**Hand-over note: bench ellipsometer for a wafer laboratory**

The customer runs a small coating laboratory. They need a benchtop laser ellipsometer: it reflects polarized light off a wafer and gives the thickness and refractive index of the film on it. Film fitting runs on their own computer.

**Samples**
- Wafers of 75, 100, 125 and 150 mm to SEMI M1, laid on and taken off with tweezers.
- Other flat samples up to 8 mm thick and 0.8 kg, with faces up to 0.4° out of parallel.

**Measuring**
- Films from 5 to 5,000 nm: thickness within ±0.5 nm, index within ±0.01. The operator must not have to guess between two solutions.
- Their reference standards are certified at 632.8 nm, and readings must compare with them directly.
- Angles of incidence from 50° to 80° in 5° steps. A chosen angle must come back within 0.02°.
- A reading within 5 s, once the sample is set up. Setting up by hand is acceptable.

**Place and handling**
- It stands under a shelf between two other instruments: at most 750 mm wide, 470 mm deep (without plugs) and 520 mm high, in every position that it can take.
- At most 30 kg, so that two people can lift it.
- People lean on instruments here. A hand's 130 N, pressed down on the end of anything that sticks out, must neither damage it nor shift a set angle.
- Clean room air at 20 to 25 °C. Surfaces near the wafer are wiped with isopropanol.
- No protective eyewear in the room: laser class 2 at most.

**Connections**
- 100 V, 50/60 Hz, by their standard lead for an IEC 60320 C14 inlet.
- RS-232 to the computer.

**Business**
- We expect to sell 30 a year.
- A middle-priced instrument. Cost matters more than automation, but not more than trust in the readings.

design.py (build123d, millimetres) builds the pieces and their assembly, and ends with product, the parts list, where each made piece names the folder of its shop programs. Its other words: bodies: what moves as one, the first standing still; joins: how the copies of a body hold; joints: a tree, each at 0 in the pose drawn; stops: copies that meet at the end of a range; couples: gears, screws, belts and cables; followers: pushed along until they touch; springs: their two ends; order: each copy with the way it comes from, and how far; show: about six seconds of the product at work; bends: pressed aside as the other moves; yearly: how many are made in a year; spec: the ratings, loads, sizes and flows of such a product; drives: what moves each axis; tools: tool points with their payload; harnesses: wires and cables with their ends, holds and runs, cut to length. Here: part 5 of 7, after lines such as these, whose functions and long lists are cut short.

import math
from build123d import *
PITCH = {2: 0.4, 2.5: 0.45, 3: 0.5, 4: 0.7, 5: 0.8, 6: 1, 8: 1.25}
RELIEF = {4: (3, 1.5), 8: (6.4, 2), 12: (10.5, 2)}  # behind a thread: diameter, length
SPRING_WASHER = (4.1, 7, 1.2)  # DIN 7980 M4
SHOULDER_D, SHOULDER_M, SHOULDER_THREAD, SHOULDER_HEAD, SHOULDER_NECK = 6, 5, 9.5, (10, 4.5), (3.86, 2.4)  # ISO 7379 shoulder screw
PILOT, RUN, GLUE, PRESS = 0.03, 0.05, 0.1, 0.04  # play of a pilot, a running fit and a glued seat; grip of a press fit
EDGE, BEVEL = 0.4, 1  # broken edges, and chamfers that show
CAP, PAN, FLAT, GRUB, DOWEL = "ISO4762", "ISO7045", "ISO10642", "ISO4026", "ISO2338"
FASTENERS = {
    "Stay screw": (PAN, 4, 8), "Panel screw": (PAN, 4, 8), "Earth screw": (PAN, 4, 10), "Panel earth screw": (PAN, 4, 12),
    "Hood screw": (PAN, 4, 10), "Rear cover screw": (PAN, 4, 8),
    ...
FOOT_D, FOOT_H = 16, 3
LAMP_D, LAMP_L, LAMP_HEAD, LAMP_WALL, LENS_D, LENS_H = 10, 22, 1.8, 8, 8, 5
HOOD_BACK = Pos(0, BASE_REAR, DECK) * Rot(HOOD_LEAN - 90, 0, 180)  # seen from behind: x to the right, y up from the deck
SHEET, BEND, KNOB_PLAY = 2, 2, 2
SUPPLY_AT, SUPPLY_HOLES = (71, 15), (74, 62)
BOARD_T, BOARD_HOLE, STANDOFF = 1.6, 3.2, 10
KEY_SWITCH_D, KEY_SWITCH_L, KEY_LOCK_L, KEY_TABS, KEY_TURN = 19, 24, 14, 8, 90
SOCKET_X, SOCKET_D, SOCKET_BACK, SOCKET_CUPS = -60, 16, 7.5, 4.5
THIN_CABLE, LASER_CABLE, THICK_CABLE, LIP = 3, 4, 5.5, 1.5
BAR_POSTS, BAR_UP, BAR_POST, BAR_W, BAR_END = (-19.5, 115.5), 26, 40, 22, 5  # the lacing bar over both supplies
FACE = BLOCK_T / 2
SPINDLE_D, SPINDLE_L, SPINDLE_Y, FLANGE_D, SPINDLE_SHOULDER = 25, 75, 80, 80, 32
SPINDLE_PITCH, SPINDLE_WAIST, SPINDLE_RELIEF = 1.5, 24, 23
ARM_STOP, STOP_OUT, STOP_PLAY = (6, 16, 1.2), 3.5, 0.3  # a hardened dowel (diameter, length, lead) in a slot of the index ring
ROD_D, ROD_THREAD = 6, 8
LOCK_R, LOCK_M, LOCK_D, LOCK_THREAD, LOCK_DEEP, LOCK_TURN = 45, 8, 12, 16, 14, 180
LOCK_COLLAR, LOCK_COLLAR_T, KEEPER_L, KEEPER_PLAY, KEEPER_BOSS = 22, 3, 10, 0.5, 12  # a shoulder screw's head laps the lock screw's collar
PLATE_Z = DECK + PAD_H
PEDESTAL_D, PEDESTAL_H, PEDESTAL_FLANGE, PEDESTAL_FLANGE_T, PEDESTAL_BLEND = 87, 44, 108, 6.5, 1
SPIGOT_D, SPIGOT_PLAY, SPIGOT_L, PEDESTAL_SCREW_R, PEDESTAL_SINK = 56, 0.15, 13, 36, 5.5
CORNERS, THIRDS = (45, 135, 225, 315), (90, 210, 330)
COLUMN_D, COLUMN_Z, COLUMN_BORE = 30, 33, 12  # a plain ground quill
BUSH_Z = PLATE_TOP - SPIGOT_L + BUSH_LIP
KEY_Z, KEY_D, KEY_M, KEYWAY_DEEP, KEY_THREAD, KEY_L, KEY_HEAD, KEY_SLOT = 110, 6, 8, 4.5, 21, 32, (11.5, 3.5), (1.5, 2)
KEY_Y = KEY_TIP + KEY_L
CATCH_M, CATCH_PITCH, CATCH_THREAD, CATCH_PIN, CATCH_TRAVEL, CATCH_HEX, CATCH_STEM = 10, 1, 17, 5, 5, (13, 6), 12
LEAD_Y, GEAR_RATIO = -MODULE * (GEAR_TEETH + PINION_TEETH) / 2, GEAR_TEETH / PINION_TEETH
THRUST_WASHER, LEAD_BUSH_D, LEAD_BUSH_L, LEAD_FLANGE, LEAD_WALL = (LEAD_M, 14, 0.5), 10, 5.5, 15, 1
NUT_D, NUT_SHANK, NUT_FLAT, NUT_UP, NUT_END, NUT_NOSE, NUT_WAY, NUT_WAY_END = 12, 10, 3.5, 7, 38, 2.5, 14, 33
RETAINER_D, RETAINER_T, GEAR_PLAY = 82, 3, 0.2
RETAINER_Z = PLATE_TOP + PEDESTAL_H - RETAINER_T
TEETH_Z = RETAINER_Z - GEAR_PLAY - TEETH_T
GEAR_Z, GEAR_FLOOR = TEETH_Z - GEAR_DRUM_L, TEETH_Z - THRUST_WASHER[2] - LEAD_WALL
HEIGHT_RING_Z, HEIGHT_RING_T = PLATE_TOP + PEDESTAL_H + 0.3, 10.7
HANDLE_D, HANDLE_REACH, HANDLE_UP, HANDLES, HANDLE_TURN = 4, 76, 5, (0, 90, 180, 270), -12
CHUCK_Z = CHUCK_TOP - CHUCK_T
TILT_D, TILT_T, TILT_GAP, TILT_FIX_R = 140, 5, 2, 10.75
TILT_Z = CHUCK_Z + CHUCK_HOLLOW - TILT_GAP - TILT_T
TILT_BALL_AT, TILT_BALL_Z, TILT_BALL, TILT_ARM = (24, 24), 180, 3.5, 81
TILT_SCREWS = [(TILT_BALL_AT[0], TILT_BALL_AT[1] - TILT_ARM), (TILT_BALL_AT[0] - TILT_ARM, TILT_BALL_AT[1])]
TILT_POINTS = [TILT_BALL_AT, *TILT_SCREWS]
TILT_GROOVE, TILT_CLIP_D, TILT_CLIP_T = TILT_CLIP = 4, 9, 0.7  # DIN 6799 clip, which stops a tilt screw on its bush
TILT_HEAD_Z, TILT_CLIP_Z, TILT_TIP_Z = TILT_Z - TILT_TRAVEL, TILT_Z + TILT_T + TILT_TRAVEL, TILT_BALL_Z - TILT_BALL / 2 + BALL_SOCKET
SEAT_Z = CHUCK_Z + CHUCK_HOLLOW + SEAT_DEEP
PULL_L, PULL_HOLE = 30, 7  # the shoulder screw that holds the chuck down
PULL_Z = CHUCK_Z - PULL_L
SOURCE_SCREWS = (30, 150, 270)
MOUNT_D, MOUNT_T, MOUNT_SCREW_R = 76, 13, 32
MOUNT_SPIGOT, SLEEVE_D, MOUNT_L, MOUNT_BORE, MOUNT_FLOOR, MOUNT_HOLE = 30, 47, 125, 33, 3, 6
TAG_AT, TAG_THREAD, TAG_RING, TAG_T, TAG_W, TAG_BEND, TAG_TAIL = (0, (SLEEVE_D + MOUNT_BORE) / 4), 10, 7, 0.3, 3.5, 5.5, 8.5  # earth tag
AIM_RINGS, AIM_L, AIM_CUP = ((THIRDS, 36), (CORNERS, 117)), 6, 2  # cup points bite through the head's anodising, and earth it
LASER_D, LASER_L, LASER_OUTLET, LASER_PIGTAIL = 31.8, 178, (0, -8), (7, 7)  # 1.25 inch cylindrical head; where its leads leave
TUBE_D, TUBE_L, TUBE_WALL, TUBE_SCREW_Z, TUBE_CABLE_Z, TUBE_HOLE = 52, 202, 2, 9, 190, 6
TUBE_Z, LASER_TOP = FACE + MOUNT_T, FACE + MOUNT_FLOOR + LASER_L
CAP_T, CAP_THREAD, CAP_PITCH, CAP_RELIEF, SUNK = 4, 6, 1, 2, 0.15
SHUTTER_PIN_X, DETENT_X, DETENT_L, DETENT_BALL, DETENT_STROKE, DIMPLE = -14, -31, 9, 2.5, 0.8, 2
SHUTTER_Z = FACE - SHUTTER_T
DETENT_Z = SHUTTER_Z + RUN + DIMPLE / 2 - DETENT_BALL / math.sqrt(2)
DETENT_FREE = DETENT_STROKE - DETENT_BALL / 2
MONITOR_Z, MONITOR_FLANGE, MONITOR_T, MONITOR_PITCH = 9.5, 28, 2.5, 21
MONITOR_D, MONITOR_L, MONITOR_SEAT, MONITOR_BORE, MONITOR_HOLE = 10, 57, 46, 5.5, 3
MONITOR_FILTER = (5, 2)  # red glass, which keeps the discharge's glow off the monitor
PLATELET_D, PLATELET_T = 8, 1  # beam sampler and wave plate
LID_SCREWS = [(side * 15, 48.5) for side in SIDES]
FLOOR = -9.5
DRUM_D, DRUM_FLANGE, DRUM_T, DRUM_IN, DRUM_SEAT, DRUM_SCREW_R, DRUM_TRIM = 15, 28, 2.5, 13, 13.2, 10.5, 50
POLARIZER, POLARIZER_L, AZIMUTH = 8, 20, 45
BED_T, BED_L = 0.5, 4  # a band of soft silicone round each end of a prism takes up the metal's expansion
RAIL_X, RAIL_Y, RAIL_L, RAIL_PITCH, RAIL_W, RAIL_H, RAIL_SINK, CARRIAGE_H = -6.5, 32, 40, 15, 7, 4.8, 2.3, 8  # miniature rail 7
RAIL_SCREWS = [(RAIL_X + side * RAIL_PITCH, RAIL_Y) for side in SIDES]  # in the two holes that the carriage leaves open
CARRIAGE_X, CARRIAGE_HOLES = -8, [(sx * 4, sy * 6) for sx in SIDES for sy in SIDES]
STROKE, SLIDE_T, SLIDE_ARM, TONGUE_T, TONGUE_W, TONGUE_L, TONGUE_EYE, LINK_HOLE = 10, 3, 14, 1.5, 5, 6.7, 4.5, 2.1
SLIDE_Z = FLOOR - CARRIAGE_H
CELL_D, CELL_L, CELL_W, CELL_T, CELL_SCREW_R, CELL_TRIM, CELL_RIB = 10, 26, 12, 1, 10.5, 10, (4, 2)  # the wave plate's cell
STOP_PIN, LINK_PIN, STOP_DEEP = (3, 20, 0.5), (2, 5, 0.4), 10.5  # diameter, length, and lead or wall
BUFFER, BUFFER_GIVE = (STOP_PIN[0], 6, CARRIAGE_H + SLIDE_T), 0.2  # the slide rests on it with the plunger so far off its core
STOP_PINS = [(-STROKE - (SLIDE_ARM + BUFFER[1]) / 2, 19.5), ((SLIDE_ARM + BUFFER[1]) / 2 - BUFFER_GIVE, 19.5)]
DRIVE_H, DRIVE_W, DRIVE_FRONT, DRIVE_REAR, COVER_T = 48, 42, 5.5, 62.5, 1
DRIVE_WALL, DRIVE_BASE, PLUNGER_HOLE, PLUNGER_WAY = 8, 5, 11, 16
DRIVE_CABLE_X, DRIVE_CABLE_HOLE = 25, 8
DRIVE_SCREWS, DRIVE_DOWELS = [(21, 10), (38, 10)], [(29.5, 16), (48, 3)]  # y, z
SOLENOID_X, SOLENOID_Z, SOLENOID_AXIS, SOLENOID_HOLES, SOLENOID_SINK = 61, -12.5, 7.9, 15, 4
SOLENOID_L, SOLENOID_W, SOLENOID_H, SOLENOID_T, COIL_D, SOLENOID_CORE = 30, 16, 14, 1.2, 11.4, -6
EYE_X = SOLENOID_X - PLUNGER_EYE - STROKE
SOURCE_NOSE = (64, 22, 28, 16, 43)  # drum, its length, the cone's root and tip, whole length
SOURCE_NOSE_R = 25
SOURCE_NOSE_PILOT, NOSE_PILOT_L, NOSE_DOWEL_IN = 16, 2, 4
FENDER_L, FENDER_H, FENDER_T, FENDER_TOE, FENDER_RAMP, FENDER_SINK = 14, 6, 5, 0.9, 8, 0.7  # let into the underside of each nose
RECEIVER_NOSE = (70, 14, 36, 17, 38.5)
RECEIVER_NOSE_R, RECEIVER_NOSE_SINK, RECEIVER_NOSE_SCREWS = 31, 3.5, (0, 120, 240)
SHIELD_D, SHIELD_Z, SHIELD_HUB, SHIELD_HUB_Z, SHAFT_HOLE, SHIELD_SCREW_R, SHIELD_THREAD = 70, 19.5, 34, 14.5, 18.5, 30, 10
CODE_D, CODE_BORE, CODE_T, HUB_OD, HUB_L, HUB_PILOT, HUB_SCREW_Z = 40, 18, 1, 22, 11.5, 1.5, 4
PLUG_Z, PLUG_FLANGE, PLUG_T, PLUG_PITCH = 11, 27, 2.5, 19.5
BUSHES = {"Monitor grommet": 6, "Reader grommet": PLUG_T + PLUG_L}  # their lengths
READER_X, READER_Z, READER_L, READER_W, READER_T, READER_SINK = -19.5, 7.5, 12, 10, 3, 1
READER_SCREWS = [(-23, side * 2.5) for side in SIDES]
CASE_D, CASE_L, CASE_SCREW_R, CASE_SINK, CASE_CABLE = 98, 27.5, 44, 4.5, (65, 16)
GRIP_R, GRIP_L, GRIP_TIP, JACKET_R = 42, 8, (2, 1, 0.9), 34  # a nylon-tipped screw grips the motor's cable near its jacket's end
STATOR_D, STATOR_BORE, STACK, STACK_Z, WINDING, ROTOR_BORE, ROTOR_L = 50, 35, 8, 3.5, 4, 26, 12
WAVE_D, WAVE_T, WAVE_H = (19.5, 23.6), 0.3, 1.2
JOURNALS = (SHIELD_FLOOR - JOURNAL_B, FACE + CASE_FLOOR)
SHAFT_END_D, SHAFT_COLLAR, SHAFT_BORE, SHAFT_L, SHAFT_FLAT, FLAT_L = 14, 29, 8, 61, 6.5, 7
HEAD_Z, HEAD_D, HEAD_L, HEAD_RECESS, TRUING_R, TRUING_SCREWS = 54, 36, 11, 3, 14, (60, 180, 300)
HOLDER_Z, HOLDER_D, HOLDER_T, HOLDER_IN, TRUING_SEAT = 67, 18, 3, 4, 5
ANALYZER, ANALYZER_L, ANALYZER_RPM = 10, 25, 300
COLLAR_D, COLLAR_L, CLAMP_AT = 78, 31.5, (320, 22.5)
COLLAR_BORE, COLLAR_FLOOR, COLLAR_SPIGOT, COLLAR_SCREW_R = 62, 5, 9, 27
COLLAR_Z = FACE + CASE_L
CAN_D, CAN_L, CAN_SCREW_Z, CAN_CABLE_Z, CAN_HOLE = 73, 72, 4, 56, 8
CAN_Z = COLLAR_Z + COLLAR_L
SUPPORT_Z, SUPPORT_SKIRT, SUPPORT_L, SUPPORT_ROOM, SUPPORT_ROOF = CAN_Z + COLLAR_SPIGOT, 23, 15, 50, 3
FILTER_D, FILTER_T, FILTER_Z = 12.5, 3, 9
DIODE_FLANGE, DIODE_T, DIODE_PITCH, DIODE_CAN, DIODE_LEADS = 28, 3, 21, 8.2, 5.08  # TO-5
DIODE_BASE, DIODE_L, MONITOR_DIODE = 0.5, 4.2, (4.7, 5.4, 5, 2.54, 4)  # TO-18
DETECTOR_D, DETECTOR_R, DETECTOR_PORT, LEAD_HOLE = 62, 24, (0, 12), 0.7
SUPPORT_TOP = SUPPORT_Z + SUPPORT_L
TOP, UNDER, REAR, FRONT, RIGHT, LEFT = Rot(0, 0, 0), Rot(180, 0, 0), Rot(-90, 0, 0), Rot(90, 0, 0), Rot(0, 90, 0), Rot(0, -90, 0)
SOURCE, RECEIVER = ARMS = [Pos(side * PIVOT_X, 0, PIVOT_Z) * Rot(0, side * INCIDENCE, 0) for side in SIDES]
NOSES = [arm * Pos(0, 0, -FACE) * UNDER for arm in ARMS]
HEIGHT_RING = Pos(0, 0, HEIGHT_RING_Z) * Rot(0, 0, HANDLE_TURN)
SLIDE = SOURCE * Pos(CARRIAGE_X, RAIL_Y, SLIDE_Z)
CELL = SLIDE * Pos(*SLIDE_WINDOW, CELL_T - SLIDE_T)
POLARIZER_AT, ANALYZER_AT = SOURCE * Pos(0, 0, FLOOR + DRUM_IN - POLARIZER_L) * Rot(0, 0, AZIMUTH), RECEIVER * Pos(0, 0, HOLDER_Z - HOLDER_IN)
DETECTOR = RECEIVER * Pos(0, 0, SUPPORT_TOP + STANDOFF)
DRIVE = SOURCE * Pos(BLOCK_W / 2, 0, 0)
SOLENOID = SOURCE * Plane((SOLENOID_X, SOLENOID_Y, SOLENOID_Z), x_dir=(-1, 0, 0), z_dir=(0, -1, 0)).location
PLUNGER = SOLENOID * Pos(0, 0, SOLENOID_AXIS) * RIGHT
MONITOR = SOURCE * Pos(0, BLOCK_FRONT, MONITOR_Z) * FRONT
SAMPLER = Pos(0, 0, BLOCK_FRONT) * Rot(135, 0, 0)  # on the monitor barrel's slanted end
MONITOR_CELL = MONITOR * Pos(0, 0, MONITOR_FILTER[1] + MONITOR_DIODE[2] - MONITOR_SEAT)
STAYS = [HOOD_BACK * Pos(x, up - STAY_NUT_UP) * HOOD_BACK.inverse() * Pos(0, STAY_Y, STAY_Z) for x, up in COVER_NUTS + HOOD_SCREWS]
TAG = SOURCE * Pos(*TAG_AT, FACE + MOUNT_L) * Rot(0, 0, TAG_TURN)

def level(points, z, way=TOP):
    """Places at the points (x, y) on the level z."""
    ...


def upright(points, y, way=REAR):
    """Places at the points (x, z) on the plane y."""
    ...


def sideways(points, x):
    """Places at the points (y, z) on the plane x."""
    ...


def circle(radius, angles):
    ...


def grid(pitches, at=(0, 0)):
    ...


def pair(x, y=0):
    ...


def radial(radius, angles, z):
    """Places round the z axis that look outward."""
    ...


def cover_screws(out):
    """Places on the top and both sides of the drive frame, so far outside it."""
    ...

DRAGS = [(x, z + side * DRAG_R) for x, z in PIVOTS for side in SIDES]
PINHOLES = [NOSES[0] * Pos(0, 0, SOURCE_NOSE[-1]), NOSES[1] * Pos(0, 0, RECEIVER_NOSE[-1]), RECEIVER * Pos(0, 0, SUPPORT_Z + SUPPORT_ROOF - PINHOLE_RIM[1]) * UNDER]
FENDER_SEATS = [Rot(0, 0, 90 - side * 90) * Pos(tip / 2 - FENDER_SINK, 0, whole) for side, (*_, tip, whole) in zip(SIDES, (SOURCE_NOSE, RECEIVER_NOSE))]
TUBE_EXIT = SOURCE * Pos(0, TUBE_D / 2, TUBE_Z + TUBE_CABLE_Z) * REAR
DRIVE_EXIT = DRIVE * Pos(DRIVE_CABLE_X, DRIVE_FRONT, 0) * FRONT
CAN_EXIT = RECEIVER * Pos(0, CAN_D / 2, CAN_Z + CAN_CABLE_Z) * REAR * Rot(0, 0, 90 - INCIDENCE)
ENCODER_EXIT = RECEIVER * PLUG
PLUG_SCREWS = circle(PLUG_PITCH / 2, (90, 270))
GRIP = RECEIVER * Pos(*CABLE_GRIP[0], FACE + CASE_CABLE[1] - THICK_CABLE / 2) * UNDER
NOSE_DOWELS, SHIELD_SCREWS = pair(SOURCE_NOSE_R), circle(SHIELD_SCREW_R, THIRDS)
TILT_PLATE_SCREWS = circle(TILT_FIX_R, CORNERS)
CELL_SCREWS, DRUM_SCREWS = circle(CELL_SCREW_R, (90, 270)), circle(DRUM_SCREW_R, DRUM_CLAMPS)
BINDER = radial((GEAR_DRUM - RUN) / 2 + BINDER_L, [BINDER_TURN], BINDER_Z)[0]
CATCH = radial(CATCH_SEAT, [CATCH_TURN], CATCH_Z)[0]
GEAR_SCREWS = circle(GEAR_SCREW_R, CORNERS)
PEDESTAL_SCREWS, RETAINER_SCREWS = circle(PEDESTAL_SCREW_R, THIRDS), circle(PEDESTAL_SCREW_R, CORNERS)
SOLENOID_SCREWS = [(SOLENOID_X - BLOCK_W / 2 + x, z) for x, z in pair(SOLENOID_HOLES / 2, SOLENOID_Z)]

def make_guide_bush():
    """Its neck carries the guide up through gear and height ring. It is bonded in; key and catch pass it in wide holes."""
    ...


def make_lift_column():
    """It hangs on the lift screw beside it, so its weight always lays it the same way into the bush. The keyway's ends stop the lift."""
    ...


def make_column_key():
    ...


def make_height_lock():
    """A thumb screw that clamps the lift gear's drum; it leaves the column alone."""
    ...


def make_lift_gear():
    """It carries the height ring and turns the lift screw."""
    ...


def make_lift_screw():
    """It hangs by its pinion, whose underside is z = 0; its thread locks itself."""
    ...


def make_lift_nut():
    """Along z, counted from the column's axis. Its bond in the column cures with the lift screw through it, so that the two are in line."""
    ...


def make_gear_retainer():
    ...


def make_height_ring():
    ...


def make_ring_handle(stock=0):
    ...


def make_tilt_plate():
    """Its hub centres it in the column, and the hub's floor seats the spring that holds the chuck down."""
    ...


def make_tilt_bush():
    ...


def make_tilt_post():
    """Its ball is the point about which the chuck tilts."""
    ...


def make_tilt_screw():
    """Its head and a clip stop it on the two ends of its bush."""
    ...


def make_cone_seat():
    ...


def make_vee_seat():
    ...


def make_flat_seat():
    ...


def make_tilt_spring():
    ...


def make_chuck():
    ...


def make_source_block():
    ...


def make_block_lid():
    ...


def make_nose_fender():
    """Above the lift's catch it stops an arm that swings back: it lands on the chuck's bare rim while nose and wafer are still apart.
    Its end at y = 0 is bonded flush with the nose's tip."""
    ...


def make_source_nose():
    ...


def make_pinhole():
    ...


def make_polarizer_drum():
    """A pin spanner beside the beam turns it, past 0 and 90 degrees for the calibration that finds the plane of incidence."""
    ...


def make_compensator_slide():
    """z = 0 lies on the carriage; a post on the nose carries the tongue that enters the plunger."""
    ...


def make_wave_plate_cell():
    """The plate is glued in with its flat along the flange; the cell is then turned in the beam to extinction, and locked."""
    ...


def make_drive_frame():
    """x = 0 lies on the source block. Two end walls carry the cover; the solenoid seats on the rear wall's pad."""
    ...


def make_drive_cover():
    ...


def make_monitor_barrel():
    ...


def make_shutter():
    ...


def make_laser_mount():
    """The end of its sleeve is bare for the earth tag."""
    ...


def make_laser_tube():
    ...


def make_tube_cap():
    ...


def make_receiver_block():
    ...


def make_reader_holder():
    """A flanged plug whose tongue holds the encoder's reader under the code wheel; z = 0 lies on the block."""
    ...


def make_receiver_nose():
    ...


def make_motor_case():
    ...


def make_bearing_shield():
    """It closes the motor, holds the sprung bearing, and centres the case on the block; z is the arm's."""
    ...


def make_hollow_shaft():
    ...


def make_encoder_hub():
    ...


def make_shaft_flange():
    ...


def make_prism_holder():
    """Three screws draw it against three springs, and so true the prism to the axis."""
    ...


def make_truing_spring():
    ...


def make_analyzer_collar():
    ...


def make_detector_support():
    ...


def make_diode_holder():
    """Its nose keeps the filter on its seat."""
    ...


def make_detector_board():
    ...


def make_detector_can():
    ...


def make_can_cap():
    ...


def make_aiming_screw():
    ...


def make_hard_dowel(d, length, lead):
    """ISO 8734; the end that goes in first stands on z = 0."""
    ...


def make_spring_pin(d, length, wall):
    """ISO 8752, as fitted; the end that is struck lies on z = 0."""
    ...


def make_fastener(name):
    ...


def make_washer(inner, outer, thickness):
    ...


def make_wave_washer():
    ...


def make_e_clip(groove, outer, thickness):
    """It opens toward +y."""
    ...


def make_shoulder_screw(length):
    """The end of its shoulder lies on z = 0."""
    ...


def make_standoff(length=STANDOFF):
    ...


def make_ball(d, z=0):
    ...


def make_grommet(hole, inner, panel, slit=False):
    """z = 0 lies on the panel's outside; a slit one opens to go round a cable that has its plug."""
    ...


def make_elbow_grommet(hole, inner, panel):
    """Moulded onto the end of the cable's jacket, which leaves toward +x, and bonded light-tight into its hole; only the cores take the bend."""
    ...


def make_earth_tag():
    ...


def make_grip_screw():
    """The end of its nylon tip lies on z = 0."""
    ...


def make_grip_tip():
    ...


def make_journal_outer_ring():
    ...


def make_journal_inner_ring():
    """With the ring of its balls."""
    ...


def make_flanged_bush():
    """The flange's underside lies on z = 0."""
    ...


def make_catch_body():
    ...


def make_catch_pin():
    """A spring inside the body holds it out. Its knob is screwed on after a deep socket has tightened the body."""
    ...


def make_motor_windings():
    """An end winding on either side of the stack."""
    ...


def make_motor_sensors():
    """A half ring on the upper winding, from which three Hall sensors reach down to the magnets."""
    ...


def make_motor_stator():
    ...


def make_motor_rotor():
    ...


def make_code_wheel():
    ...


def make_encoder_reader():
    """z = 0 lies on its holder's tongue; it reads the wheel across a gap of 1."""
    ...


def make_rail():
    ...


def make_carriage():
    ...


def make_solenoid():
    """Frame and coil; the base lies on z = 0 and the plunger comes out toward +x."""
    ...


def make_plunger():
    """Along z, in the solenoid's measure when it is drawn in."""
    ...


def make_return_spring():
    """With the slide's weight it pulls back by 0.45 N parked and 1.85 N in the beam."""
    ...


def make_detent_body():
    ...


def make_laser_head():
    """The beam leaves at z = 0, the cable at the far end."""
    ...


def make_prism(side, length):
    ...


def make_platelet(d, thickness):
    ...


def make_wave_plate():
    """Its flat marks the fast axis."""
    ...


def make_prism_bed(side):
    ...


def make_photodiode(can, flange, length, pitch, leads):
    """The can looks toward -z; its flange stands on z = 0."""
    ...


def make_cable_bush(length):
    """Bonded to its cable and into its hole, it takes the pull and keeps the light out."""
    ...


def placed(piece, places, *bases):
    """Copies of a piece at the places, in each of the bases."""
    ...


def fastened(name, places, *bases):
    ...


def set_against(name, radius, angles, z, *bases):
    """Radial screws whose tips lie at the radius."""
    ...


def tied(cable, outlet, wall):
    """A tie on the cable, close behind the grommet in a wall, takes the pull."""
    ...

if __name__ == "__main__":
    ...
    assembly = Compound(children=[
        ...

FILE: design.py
        *fastened("Pedestal screw", level(PEDESTAL_SCREWS, PLATE_Z + PEDESTAL_SINK, UNDER)),  # Pedestal screw
        Pos(0, 0, BUSH_Z) * make_guide_bush(),  # Guide bush-1
        Pos(0, LEAD_Y, GEAR_FLOOR) * make_flanged_bush(),  # Lift screw bush-1
        Pos(0, LEAD_Y, GEAR_FLOOR + LEAD_WALL) * make_washer(*THRUST_WASHER),  # Thrust washer-1
        Pos(0, LEAD_Y, TEETH_Z) * Rot(0, 0, -GEAR_RATIO * HANDLE_TURN) * make_lift_screw(),  # Lift screw-1
        Pos(0, 0, GEAR_Z) * Rot(0, 0, HANDLE_TURN) * make_lift_gear(),  # Lift gear-1
        Pos(0, 0, RETAINER_Z) * make_gear_retainer(),  # Gear retainer-1
        *fastened("Retainer screw", level(RETAINER_SCREWS, RETAINER_Z + RETAINER_T)),  # Retainer screw
        HEIGHT_RING * make_height_ring(),  # Height ring-1
        *fastened("Height ring screw", level(GEAR_SCREWS, HEIGHT_RING_T), HEIGHT_RING),  # Height ring screw
        *placed(make_ring_handle(), radial(PEDESTAL_D / 2, HANDLES, HANDLE_UP), HEIGHT_RING),  # Ring handle
        Pos(0, 0, COLUMN_Z) * make_lift_column(),  # Lift column-1
        Pos(0, 0, COLUMN_Z + NUT_UP) * FRONT * make_lift_nut(),  # Lift nut-1
        Pos(0, KEY_Y, KEY_Z) * REAR * make_column_key(),  # Column key-1
        BINDER * make_height_lock(),  # Height lock-1
        CATCH * make_catch_body(),  # Lift catch-1
        CATCH * make_catch_pin(),  # Lift catch pin-1
        Pos(0, 0, TILT_Z) * make_tilt_plate(),  # Tilt plate-1
        *fastened("Tilt plate screw", level(TILT_PLATE_SCREWS, TILT_Z + TILT_T)),  # Tilt plate screw
        Pos(*TILT_BALL_AT, TILT_Z) * make_tilt_post(),  # Tilt post-1
        *placed(make_tilt_bush(), level(TILT_SCREWS, TILT_Z)),  # Tilt bush
        *placed(make_tilt_screw(), level(TILT_SCREWS, TILT_HEAD_Z)),  # Tilt screw
        *placed(make_e_clip(*TILT_CLIP), level(TILT_SCREWS, TILT_CLIP_Z)),  # Tilt screw clip
        *placed(make_ball(TILT_BALL), level(TILT_POINTS, TILT_BALL_Z)),  # Tilt ball
        Pos(*TILT_BALL_AT, SEAT_Z) * UNDER * make_cone_seat(),  # Cone seat-1
        Pos(*TILT_SCREWS[0], SEAT_Z) * UNDER * make_vee_seat(),  # Vee seat-1
        Pos(*TILT_SCREWS[1], SEAT_Z) * UNDER * make_flat_seat(),  # Flat seat-1
        Pos(0, 0, CHUCK_Z) * make_chuck(),  # Chuck-1
        Pos(0, 0, PULL_Z) * make_tilt_spring(),  # Tilt spring-1
        Pos(0, 0, CHUCK_Z) * UNDER * make_shoulder_screw(PULL_L),  # Pull screw-1

        SOURCE * make_source_block(),  # Source block-1
        SOURCE * Pos(0, 0, -FACE) * make_block_lid(),  # Block lid-1
        *fastened("Lid screw", level(LID_SCREWS, -FACE, UNDER), SOURCE),  # Lid screw
        *fastened("Nose dowel", level(NOSE_DOWELS, -FACE - NOSE_DOWEL_IN), SOURCE),  # Nose dowel
        NOSES[0] * make_source_nose(),  # Source nose-1
        *fastened("Source nose screw", level(circle(SOURCE_NOSE_R, SOURCE_SCREWS), -FACE - SOURCE_NOSE[1], UNDER), SOURCE),  # Source nose screw
        *placed(make_pinhole(), PINHOLES),  # Pinhole
        *placed(make_nose_fender(), [nose * seat * Pos(0, FENDER_T / 2) * FRONT for nose, seat in zip(NOSES, FENDER_SEATS)]),  # Nose fender
        SOURCE * Pos(0, 0, FLOOR) * make_polarizer_drum(),  # Polarizer drum-1
        *fastened("Drum screw", level(DRUM_SCREWS, FLOOR - DRUM_T, UNDER), SOURCE),  # Drum screw
        POLARIZER_AT * make_prism(POLARIZER, POLARIZER_L),  # Polarizer prism-1
        *placed(make_prism_bed(POLARIZER), [TOP, Pos(0, 0, POLARIZER_L - BED_L)], POLARIZER_AT),  # Polarizer bed
        SOURCE * Pos(RAIL_X, RAIL_Y, FLOOR) * UNDER * make_rail(),  # Rail-1
        *fastened("Rail screw", level(RAIL_SCREWS, FLOOR - RAIL_H + RAIL_SINK, UNDER), SOURCE),  # Rail screw
        SOURCE * Pos(CARRIAGE_X, RAIL_Y, FLOOR) * UNDER * make_carriage(),  # Carriage-1
        SLIDE * make_compensator_slide(),  # Compensator slide-1
        *fastened("Slide screw", level(CARRIAGE_HOLES, -SLIDE_T, UNDER), SLIDE),  # Slide screw
        CELL * make_wave_plate_cell(),  # Wave plate cell-1
        *fastened("Cell screw", level(CELL_SCREWS, -CELL_T, UNDER), CELL),  # Cell screw
        CELL * Pos(0, 0, SLIDE_T / 2 - CELL_T) * make_wave_plate(),  # Wave plate-1
        *placed(make_hard_dowel(*STOP_PIN), level(STOP_PINS, SLIDE_Z - SLIDE_T + STOP_PIN[1], UNDER), SOURCE),  # Stop pin
        *placed(make_washer(*BUFFER), level(STOP_PINS, FLOOR, UNDER), SOURCE),  # Stop buffer
        DRIVE * make_drive_frame(),  # Drive frame-1
        *placed(make_washer(*SPRING_WASHER), sideways(DRIVE_SCREWS, DRIVE_BASE), DRIVE),  # Drive frame washer
        *fastened("Drive frame screw", sideways(DRIVE_SCREWS, DRIVE_BASE + SPRING_WASHER[2]), DRIVE),  # Drive frame screw
        *fastened("Drive frame dowel", sideways(DRIVE_DOWELS, -DRIVE_BASE), DRIVE),  # Drive frame dowel
        SOLENOID * make_solenoid(),  # Solenoid-1
        *fastened("Solenoid screw", upright(SOLENOID_SCREWS, DRIVE_REAR - SOLENOID_SINK), DRIVE),  # Solenoid screw
        PLUNGER * Pos(0, 0, STROKE) * make_plunger(),  # Solenoid plunger-1
        PLUNGER * Pos(0, 0, SOLENOID_L / 2) * make_return_spring(),  # Return spring-1
        SOURCE * Pos(EYE_X, RAIL_Y, SOLENOID_Z + LINK_PIN[1] / 2) * make_spring_pin(*LINK_PIN),  # Link pin-1
        DRIVE * make_drive_cover(),  # Drive cover-1
        *fastened("Cover screw", cover_screws(COVER_T), DRIVE),  # Cover screw
        DRIVE_EXIT * make_grommet(DRIVE_CABLE_HOLE, THICK_CABLE, DRIVE_WALL),  # Drive grommet-1
        tied(THICK_CABLE, DRIVE_EXIT, DRIVE_WALL),  # Cable tie-1
        MONITOR * make_monitor_barrel(),  # Monitor barrel-1
        *fastened("Monitor screw", level(pair(MONITOR_PITCH / 2), MONITOR_T), MONITOR),  # Monitor screw
        MONITOR * SAMPLER * make_platelet(PLATELET_D, PLATELET_T),  # Beam sampler-1

        MONITOR * Pos(0, 0, -MONITOR_SEAT) * make_platelet(*MONITOR_FILTER),  # Monitor filter-1
        MONITOR_CELL * make_photodiode(*MONITOR_DIODE),
        MONITOR * Pos(0, 0, MONITOR_T) * make_cable_bush(BUSHES["Monitor grommet"]),  # Monitor grommet-1
        SOURCE * Pos(0, 0, SHUTTER_Z + RUN) * make_shutter(),  # Shutter-1
        SOURCE * Pos(SHUTTER_PIN_X, 0, FACE - 0.5) * UNDER * make_fastener("Shutter pin"),  # Shutter pin-1
        SOURCE * Pos(DETENT_X, 0, SHUTTER_Z) * make_detent_body(),  # Detent body-1
        SOURCE * Pos(DETENT_X, 0, DETENT_Z - DETENT_FREE) * make_ball(DETENT_BALL, DETENT_FREE),  # Detent ball-1
        SOURCE * Pos(0, 0, FACE) * make_laser_mount(),  # Laser mount-1
        *fastened("Mount screw", level(circle(MOUNT_SCREW_R, SOURCE_SCREWS), TUBE_Z), SOURCE),  # Mount screw
        SOURCE * Pos(0, 0, FACE + MOUNT_FLOOR) * make_laser_head(),  # Laser head-1
        *placed(make_aiming_screw(), [place for angles, z in AIM_RINGS for place in radial(LASER_D / 2 + AIM_L, angles, FACE + z)], SOURCE),  # Aiming screw
        TAG * make_earth_tag(),  # Earth tag-1
        TAG * Pos(0, 0, TAG_T) * make_washer(*SPRING_WASHER),  # Tag washer-1
        TAG * Pos(0, 0, TAG_T + SPRING_WASHER[2]) * make_fastener("Tag screw"),  # Tag screw-1
        SOURCE * Pos(0, 0, TUBE_Z) * make_laser_tube(),  # Laser tube-1
        *fastened("Tube screw", radial(TUBE_D / 2 - SUNK, SOURCE_SCREWS, TUBE_Z + TUBE_SCREW_Z), SOURCE),  # Tube screw
        TUBE_EXIT * make_grommet(TUBE_HOLE, LASER_CABLE, TUBE_WALL + EDGE, slit=True),  # Tube grommet-1
        tied(LASER_CABLE, TUBE_EXIT, TUBE_WALL + EDGE),  # Laser cable tie-1
        SOURCE * Pos(0, 0, TUBE_Z + TUBE_L) * make_tube_cap(),  # Tube cap-1

        RECEIVER * make_receiver_block(),  # Receiver block-1
        NOSES[1] * make_receiver_nose(),  # Receiver nose-1
        *fastened("Receiver nose screw", level(circle(RECEIVER_NOSE_R, RECEIVER_NOSE_SCREWS), RECEIVER_NOSE[1] - RECEIVER_NOSE_SINK), NOSES[1]),  # Receiver nose screw
        RECEIVER * Pos(0, 0, FACE) * make_motor_case(),  # Motor case-1
        *fastened("Case screw", level(circle(CASE_SCREW_R, CORNERS), COLLAR_Z - CASE_SINK), RECEIVER),  # Case screw
        RECEIVER * Pos(0, 0, FACE + STACK_Z) * make_motor_stator(),  # Motor stator-1
        RECEIVER * Pos(0, 0, FACE + STACK_Z) * make_motor_windings(),  # Motor windings-1
        RECEIVER * Pos(0, 0, FACE + STACK_Z) * Rot(0, 0, CASE_CABLE[0]) * make_motor_sensors(),  # Motor Hall board-1
        GRIP * make_grip_screw(),  # Cable grip screw-1
        GRIP * make_grip_tip(),  # Cable grip tip-1
        RECEIVER * Pos(0, 0, FACE + STACK_Z) * make_motor_rotor(),  # Motor rotor-1
        RECEIVER * make_hollow_shaft(),  # Hollow shaft-1
        *placed(make_journal_outer_ring(), [Pos(0, 0, z) for z in JOURNALS], RECEIVER),  # Shaft bearing outer ring
        *placed(make_journal_inner_ring(), [Pos(0, 0, z) for z in JOURNALS], RECEIVER),  # Shaft bearing inner ring
        RECEIVER * Pos(0, 0, JOURNALS[0] - WAVE_H) * make_wave_washer(),  # Wave washer-1
        RECEIVER * make_bearing_shield(),  # Bearing shield-1
        *fastened("Shield screw", level(SHIELD_SCREWS, SHIELD_Z, UNDER), RECEIVER),  # Shield screw
        RECEIVER * make_encoder_hub(),  # Encoder hub-1
        *set_against("Hub set screw", SHAFT_FLAT, [0], HUB_SCREW_Z, RECEIVER),  # Hub set screw
        RECEIVER * Pos(0, 0, HUB_L) * make_code_wheel(),  # Code wheel-1
        ENCODER_EXIT * make_reader_holder(),  # Reader holder-1
        *fastened("Reader holder screw", level(PLUG_SCREWS, PLUG_T), ENCODER_EXIT),  # Reader holder screw
        ENCODER_EXIT * Pos(0, 0, PLUG_T) * make_cable_bush(BUSHES["Reader grommet"]),  # Reader grommet-1
        RECEIVER * Pos(0, 0, READER_Z) * make_encoder_reader(),  # Encoder reader-1
        *fastened("Reader screw", level(READER_SCREWS, READER_Z + READER_T - READER_SINK), RECEIVER),  # Reader screw
        RECEIVER * Pos(0, 0, HEAD_Z) * make_shaft_flange(),  # Shaft flange-1
        *set_against("Flange set screw", SHAFT_FLAT, [0], (HEAD_Z + SHAFT_L) / 2, RECEIVER),  # Flange set screw
        *placed(make_truing_spring(), level(circle(TRUING_R, TRUING_SCREWS), HEAD_Z + HEAD_L - HEAD_RECESS), RECEIVER),  # Truing spring
        RECEIVER * Pos(0, 0, HOLDER_Z) * make_prism_holder(),  # Prism holder-1
        *fastened("Truing screw", level(circle(TRUING_R, TRUING_SCREWS), HOLDER_Z + HOLDER_T), RECEIVER),  # Truing screw
        ANALYZER_AT * make_prism(ANALYZER, ANALYZER_L),  # Analyzer prism-1
        *placed(make_prism_bed(ANALYZER), [TOP, Pos(0, 0, ANALYZER_L - BED_L)], ANALYZER_AT),  # Analyzer bed
        RECEIVER * Pos(0, 0, COLLAR_Z) * make_analyzer_collar(),  # Analyzer collar-1
        *fastened("Collar screw", level(circle(COLLAR_SCREW_R, CORNERS), COLLAR_Z + COLLAR_FLOOR), RECEIVER),  # Collar screw
        *set_against("Clamp screw", (COLLAR_BORE - PILOT) / 2, CLAMP_AT[:1], COLLAR_Z + CLAMP_AT[1], RECEIVER),  # Clamp screw
        RECEIVER * Pos(0, 0, SUPPORT_Z) * make_detector_support(),  # Detector support-1
        RECEIVER * Pos(0, 0, SUPPORT_Z + FILTER_Z) * make_platelet(FILTER_D, FILTER_T),  # Line filter-1
        RECEIVER * Pos(0, 0, SUPPORT_TOP) * make_diode_holder(),  # Diode holder-1
        *fastened("Diode holder screw", level(pair(DIODE_PITCH / 2), SUPPORT_TOP + DIODE_T), RECEIVER),  # Diode holder screw
        RECEIVER * Pos(0, 0, SUPPORT_TOP + DIODE_T) * make_photodiode(DIODE_CAN, DIODE_CAN + 1, DIODE_L, DIODE_LEADS, STANDOFF),
        *placed(make_standoff(), level(circle(DETECTOR_R, CORNERS), -STANDOFF), DETECTOR),  # Detector standoff
        DETECTOR * make_detector_board(),  # Detector board-1
        *fastened("Detector board screw", level(circle(DETECTOR_R, CORNERS), BOARD_T), DETECTOR),  # Detector board screw
        RECEIVER * Pos(0, 0, CAN_Z) * make_detector_can(),  # Detector can-1
        *fastened("Can screw", radial(CAN_D / 2 - SUNK, CORNERS, CAN_Z + CAN_SCREW_Z), RECEIVER),  # Can screw
        CAN_EXIT * make_elbow_grommet(CAN_HOLE, THICK_CABLE, TUBE_WALL + EDGE),  # Can grommet-1
        RECEIVER * Pos(0, 0, CAN_Z + CAN_L) * make_can_cap(),  # Can cap-1
    ])


# ================================================================ product
def made(material, finish, *names, **more):
    return {name: {"folder": name.lower().replace(" ", "_"), "material": material, "finish": finish, **more} for name in names}


def unit(name, material, finish, grams, **more):
    return {"bought": name, "material": material, "finish": finish, "grams": grams, **more}


def thread(male, d, pitch, start, end, points=((0, 0),)):
    return [{"male": male, "d": d, "pitch": pitch, "from": [x, y, start], "to": [x, y, end]} for x, y in points]


def each(name, count, first=1):
    return [f"{name}-{k}" for k in range(first, first + count)]


def one(*names, k=1):
    return [f"{name}-{k}" for name in names]


def spot(place, x=0, y=0, z=0):
    return [round(c, 3) for c in (place * Pos(x, y, z)).position]


def way(place, x=0, y=0, z=1):
    return [round(c, 6) for c in (place * Pos(x, y, z)).position - place.position]


def put(copies, direction, travel):
    return {"put": copies if isinstance(copies, list) else [copies], "from": direction, "travel": travel}


def stack(direction, travel, *layers):
    return [put(copies, direction, travel) for copies in layers]


def tie_on(copy):
    return {"put": [copy], "in_place": "tied"}


def bedded(name):
    """The prism stands in a jig while its two bands are injected."""
    return {"put": each(f"{name} bed", 2), "in_place": "poured"}


def spokes(name, angles, base, first=1):
    """Radial pieces, each from its own side."""
    return [put(f"{name}-{first + k}", way(base * place), 20) for k, place in enumerate(radial(1, angles, 0))]


def group(name, first, *rest):
    return {"group": name, "steps": [{"put": first if isinstance(first, list) else [first]}, *rest]}


ABOVE, BELOW, BEHIND, BEFORE = [0, 0, 1], [0, 0, -1], [0, 1, 0], [0, -1, 0]
OUTSIDE, INSIDE = way(HOOD_BACK), way(HOOD_BACK * UNDER)
(SOURCE_OUT, SOURCE_IN), (RECEIVER_OUT, RECEIVER_IN) = [(way(arm), way(arm * UNDER)) for arm in ARMS]
SOURCE_UP, RECEIVER_DOWN = [way(arm * RIGHT) for arm in ARMS]
ARM_NAMES = list(enumerate(("source", "receiver"), 1))
TILT_NAMES = list(enumerate(("pitch screw", "roll screw"), 1))
STAY_NUMBERS = range(1, len(STAYS) + 1)
DRAG_NUMBERS = range(1, len(DRAGS) + 1)

ALLOY, SHEET_ALLOY, STAINLESS, BRONZE, TOOL_STEEL = "aluminium 6061-T6", "aluminium 5052-H32", "stainless steel 304", "phosphor bronze", "tool steel O1"
BLACK, CLEAR, GREY = "#17171a anodised", "aluminium", "#d6d5dc paint"
PIVOT_BEARING = "angular contact bearing 7205, 25 x 52 x 15, 40 deg"
SHAFT_BEARING = "deep groove ball bearing 6802, 15 x 24 x 5"
MOTOR = "frameless torque motor 50 x 8, bore 26, 0.25 N m, Hall sensors"
SOFT_SCREW = f"set screw with nylon tip M4 x {GRIP_L}, socket 2"
ENCODER = "reflective optical encoder kit 5 V, 40 x 18 wheel, 360 lines with index"
RAIL = "profile rail and carriage miniature 7, standard, 40 long, 0.98 kN"
PULL_SOLENOID = "pull solenoid 12 V, 5 W at 25% duty, frame 30 x 16 x 14, stroke 10"
DETENT = "ball plunger M4 x 9, slot, steel, 4 to 9 N"
INDEX_PLUNGER = "index plunger M10x1, pin 5, travel 5, with threaded stem M4 in place of a knob"
PILOT_LAMP = "pilot lamp 24 V 0.5 W, M10, LED behind a domed red lens"
MAINS_INLET = "IEC appliance inlet with switch and fuse, C14, 10 A, screwed"
KEY_LOCK = "key switch 19 mm, on-off, 24 V 2 A"
DOOR_SWITCH = "door interlock switch V3, plunger with pull-on service position, 5 A 250 V"
POWER_SUPPLY = "enclosed power supply 24 V 50 W, 2.2 A, 99 x 82 x 30"
SOCKET_8 = "GX aviation connector, 16 mm panel socket, 8 pins, 125 V, 5 A"

PIECES = {
    **made("aluminium A356", GREY, "Frame"),
    **made("ABS V0", GREY, "Hood", "Rear cover"),
    **made(SHEET_ALLOY, CLEAR, "Hood stay", "Connector panel", "Mounting plate"),
    **made(SHEET_ALLOY, "#3c9ad6 paint", "Nameplate"),
    **made(SHEET_ALLOY, BLACK, "Drive cover", "Block lid"),
    **made(ALLOY, BLACK, "Index block", "Source disc", "Receiver disc", "Lock knob", "Pin knob", "Stage plate", "Pedestal", "Height ring",
           "Tilt plate", "Source block", "Source nose", "Pinhole", "Polarizer drum", "Compensator slide", "Drive frame", "Monitor barrel",
           "Laser mount", "Laser tube", "Tube cap", "Receiver block", "Receiver nose", "Motor case", "Encoder hub", "Shaft flange",
           "Prism holder", "Analyzer collar", "Detector support", "Diode holder", "Detector can", "Can cap", "Reader holder", "Bearing shield",
           "Wave plate cell"),
    **made(ALLOY, CLEAR, "Chuck"),
    **made(STAINLESS, "stainless steel", "Spindle", "Bearing sleeve", "Pivot spacer", "Lift column", "Lift screw", "Tilt post",
           "Gear retainer", "Tilt screw", "Hollow shaft", "Lock sector", "Pin spring", "Tilt spring", "Truing spring", "Return spring"),
    **made("steel C45", "blackened steel", "Shutter"),
    **made("spring steel", "zinc steel", "Drag spring"),
    **made("acetal (POM)", "white plastic", "Drag plug"),
    **made("alloy steel 42CrMo4", "blackened steel", "Ring handle"),
    **made("stainless steel 17-4PH", "stainless steel", "Index ring", "Lock screw", "Pull rod", "Column key"),
    **made(TOOL_STEEL, "ground steel", "Index pin", "Cone seat", "Vee seat", "Flat seat"),
    **made(BRONZE, "bronze", "Pin bush", "Pin guide", "Guide bush", "Lift gear", "Lift nut", "Height lock", "Tilt bush"),
    **made("FR4", "green", "Control board", "Detector board"),
    **made("ABS", "black plastic", "Nose fender"),
    **made(SHEET_ALLOY, CLEAR, "Lacing bar"),
    **{name: {"bought": f"{standard} {'' if standard == DOWEL else 'M'}{d}x{length}"} for name, (standard, d, length) in FASTENERS.items()},
    "Foot": {"bought": f"FOOT {FOOT_D}x{FOOT_H}"},
    **{name: {"bought": "CLINCH M4"} for name in ("Panel nut", "Stay nut")},
    "Inlet nut": {"bought": "CLINCH M3"},
    "Interlock nut": {"bought": "ISO4032 M3"},
    "Panel earth nut": {"bought": "ISO4032 M4"},
    "Supply washer": {"bought": "ISO7089 M3"},
    "Hood washer": unit("thick washer DIN 7349 M4, 12 x 1.6, zinc steel", "zinc steel", "zinc steel", 1.24),
    "Lock washer": {"bought": f"ISO7089 M{LOCK_M}"},
    **{name: unit(f"hardened dowel pin {d} m6 x {length}, steel, ISO 8734", "hardened steel, 60 HRC", "ground steel", grams)
       for name, (d, length, _), grams in (("Arm stop", ARM_STOP, 3.55), ("Stop pin", STOP_PIN, 0.89))},
    "Link pin": unit("slotted spring pin ISO 8752 2 x 5, heavy duty, 2.82 kN", "spring steel", "blackened steel", 0.07),
    "Stop buffer": unit("polyurethane sleeve 6 x 3 x 11, 70 Shore A, stretched on", "rubber PU", "black rubber", 0.28),
    "Tilt screw clip": {"bought": f"DIN6799 {TILT_GROOVE}"},
    **{name: unit(f"shoulder screw {SHOULDER_D} x {length}, M{SHOULDER_M}, ISO 7379, 12.9", "alloy steel 12.9", "blackened steel", grams,
                  threads=thread(True, SHOULDER_M, PITCH[SHOULDER_M], -SHOULDER_NECK[1], -SHOULDER_THREAD))
       for name, length, grams in (("Pull screw", PULL_L, 10.4), ("Lock keeper", KEEPER_L, 6))},
    "Tilt ball": {"bought": f"BALL {TILT_BALL}"},
    "Aiming screw": unit("set screw with cup point M4 x 6, ISO 4029", "steel, 45H", "zinc steel", 0.45, threads=thread(True, 4, PITCH[4], 0, -AIM_L)),
    **{name: unit("spring lock washer M4, DIN 7980, 4.1 x 7 x 1.2", "spring steel", "zinc steel", 0.24)
       for name in ("Earth washer", "Panel earth washer", "Tag washer", "Drive frame washer")},
    **{name: unit("male-female hexagon standoff M3 x 10 + 6, 5.5 across flats, brass", "brass", "brass", 2.23,
                  threads=thread(True, 3, 0.5, -0.75, -6) + thread(False, 3, 0.5, STANDOFF, STANDOFF - 6)) for name in ("Control standoff", "Detector standoff")},
    "Thrust washer": unit("shim ring 8 x 14 x 0.5, steel, DIN 988", "spring steel", "bright steel", 0.41),
    "Lift screw bush": unit("flanged composite bush 8 x 10 x 5.5, flange 15", "steel, lined with bronze and PTFE", "tin", 1.9),
    "Lift catch": unit(INDEX_PLUNGER, "zinc steel", "zinc steel", 10, threads=thread(True, CATCH_M, CATCH_PITCH, -CATCH_PITCH, -CATCH_THREAD)),
    "Lift catch pin": unit(INDEX_PLUNGER, "hardened steel", "blackened steel", 6, threads=thread(True, 4, PITCH[4], CATCH_STEM + RELIEF[4][1], CATCH_STEM + ROD_THREAD)),
    "Wave washer": unit("wave spring washer for bearing 6802, 23.6 x 19.5 x 0.3, 30 N", "spring steel", "bright steel", 0.33, flexible=True),
    "Spindle nut": unit("precision lock nut M25 x 1.5, 38 x 12, radial screws", "alloy steel 42CrMo4", "blackened steel", 57, threads=thread(False, SPINDLE_D, SPINDLE_PITCH, 0, 12)),
    "Pivot bearing outer ring": unit(PIVOT_BEARING, "bearing steel 100Cr6", "ground steel", 58),
    "Pivot bearing inner ring": unit(PIVOT_BEARING, "bearing steel 100Cr6", "ground steel", 72),
    "Shaft bearing outer ring": unit(SHAFT_BEARING, "bearing steel 100Cr6", "ground steel", 3.7),
    "Shaft bearing inner ring": unit(SHAFT_BEARING, "bearing steel 100Cr6", "ground steel", 3.7),
    "Motor stator": unit(MOTOR, "laminated silicon steel", "steel", 39.6),
    "Motor windings": unit(MOTOR, "copper, potted", "copper", 43),
    "Motor Hall board": unit("Hall sensors of the frameless torque motor, as fitted by its maker, leads laid sideways", "glass-epoxy board", "green", 1.9),
    "Motor rotor": unit(MOTOR, "steel ring with neodymium magnets", "nickel", 32.5),
    "Code wheel": unit(ENCODER, "stainless steel", "chrome", 8),
    "Encoder reader": unit(ENCODER, "pc", "black plastic", 2),
    "Rail": unit(RAIL, "bearing steel", "ground steel", 9),
    "Carriage": unit(RAIL, "bearing steel", "ground steel", 10, threads=thread(False, 2, 0.4, CARRIAGE_H, CARRIAGE_H - 2.5, CARRIAGE_HOLES)),
    "Solenoid": unit(PULL_SOLENOID, "zinc steel", "zinc steel", 24.4, threads=thread(False, 3, 0.5, 0, SOLENOID_T, pair(SOLENOID_HOLES / 2))),
    "Solenoid plunger": unit(PULL_SOLENOID, "nickel-plated steel", "steel", 5.7),
    "Detent body": unit(DETENT, "mild steel", "blackened steel", 0.67, threads=thread(True, 4, 0.7, -DETENT_L, 0)),
    "Detent ball": unit(DETENT, "hardened steel", "hardened steel", 0.064),
    "Laser head": unit("helium-neon laser head 632.8 nm, 0.8 mW, polarized, 31.8 x 178, 1250 V 4 mA", "aluminium", BLACK, 210),
    "Laser supply": unit("helium-neon laser power supply 24 V 8 W, 1250 V 4 mA out at an Alden socket, potted, 100 x 38 x 25", "epoxy", "black plastic", 170),
    "Laser plug": unit("Alden high-voltage plug, 2 poles, 10 kV, as moulded on the cable by its maker", "pp", "white plastic", 6),
    "Polarizer prism": unit("Glan-Thompson calcite polarizing prism 8 x 8 x 20", "glass", "clear", 3.5),
    "Analyzer prism": unit("Glan-Thompson calcite polarizing prism 10 x 10 x 25", "glass", "clear", 6.8),
    **{name: unit("black neutral-cure RTV silicone, 30 Shore A, injected", "silicone", "black rubber", grams) for name, grams in (("Polarizer bed", 0.08), ("Analyzer bed", 0.1))},
    "Wave plate": unit("quartz quarter-wave plate 632.8 nm, 8 x 1, fast axis marked by a flat", "glass", "clear", 0.13),
    "Beam sampler": unit("fused silica window 8 x 1", "glass", "clear", 0.11),
    "Monitor filter": unit("long-pass filter glass RG610, 5 x 2, one face ground", "glass", "red glass", 0.1),
    "Line filter": unit("laser line filter 632.8 nm, 12.5 x 3", "glass", "red glass", 0.9),
    "Signal photodiode": unit("silicon photodiode TO-5, 13 mm2", "nickel-plated steel", "nickel", 0.9),
    "Monitor photodiode": unit("silicon photodiode TO-18, 1.2 mm2", "nickel-plated steel", "nickel", 0.3),
    "Power supply": unit(POWER_SUPPLY, "aluminium", "aluminium", 230, threads=thread(False, 3, 0.5, 0, 2, grid(SUPPLY_HOLES))),
    "Terminal cover": unit(POWER_SUPPLY, "pc", "clear", 1.5),
    "Mains inlet": unit(MAINS_INLET, "pa6", "black plastic", 28),
    "Mains rocker": unit(MAINS_INLET, "pc", "red plastic", 1.5),
    "Inlet boot": unit("push-on insulating rubber boot, 29 x 49 x 34", "rubber", "black rubber", 8),
    "Key switch": unit(KEY_LOCK, "zinc alloy", "chrome", 22, threads=thread(True, KEY_SWITCH_D, 1, 0, -KEY_LOCK_L)),
    "Contact block": unit(KEY_LOCK, "pbt", "black plastic", 3.5),
    "Switch key": unit(KEY_LOCK, "brass", "nickel", 14),
    "Key switch nut": unit(KEY_LOCK, "brass", "nickel", 2.3, threads=thread(False, KEY_SWITCH_D, 1, SHEET, SHEET + 2)),
    "Interlock switch": unit(DOOR_SWITCH, "pbt", "black plastic", 6.4),
    "Interlock plunger": unit(DOOR_SWITCH, "acetal (POM)", "white plastic", 0.4),
    "Data socket": unit(SOCKET_8, "zinc alloy", "nickel", 11.7, threads=thread(True, SOCKET_D, 1, 0, 11.5)),
    "Data socket nut": unit(SOCKET_8, "brass", "nickel", 1.4, threads=thread(False, SOCKET_D, 1, SHEET, SHEET + 2)),
    "Emission lamp": unit(PILOT_LAMP, "brass", "nickel", 8, threads=thread(True, LAMP_D, 0.75, 0, -20)),
    "Lamp lens": unit(PILOT_LAMP, "pc", "#50142a plastic", 0.25),
    "Lamp nut": unit(PILOT_LAMP, "brass", "nickel", 1.2, threads=thread(False, LAMP_D, 0.75, LAMP_WALL, LAMP_WALL + 2)),
    "Earth lug": unit("crimp ring terminal M4, red, 0.5-1.5 mm2", "copper, tinned", "tin", 0.64),
    "Cable clip": unit("nylon P-clip 10 mm, 10 wide, M4, black", "pa6", "black plastic", 0.85),
    "Tie mount": unit("screw-on saddle mount for cable ties to 3.6 wide, 15 x 10 x 7, M3", "pa66", "natural white nylon", 0.7),
    "Lacing bar post": unit("male-female hexagon standoff M3 x 40 + 6, 5.5 across flats, brass", "brass", "brass", 8.9,
                            threads=thread(True, 3, 0.5, -0.75, -6) + thread(False, 3, 0.5, BAR_POST, BAR_POST - 6)),
    "Hood grommet": unit("rubber grommet for a 13 mm hole, 3 mm panel", "rubber", "black rubber", 0.5),
    "Split grommet": unit("split rubber grommet for a 20 mm hole, 20 x 10, 3 mm panel", "rubber", "black rubber", 1.8),
    "Tube grommet": unit("split rubber grommet for a 6 mm hole, 6 x 4, 2.4 mm panel", "rubber", "black rubber", 0.2),
    "Can grommet": unit("right-angle strain relief grommet, moulded on a 5.5 mm cable, for an 8 mm hole", "rubber", "black rubber", 0.6),
    "Drive grommet": unit("rubber cable bush for an 8 mm hole, 8 x 5.5, 8 mm wall", "rubber", "black rubber", 0.5),
    **{name: unit(f"rubber cable bush 5.5 x 3 x {length}", "rubber", "black rubber", 0.2) for name, length in BUSHES.items()},
    **{name: unit(f"nylon cable tie 2.5 wide, closed round a {d} mm cable", "pa66", "natural white nylon", 0.3)
       for name, d in (("Cable tie", THICK_CABLE), ("Laser cable tie", LASER_CABLE))},
    "Cable grip screw": unit(SOFT_SCREW, "steel, 45H", "blackened steel", 0.45, threads=thread(True, 4, 0.7, GRIP_TIP[1], GRIP_L)),
    "Cable grip tip": unit(SOFT_SCREW, "pa66", "white nylon", 0.007),
    "Earth tag": unit("solder tag M4, tail bent up 45 deg", "brass, tinned", "tinned", 0.147),
}
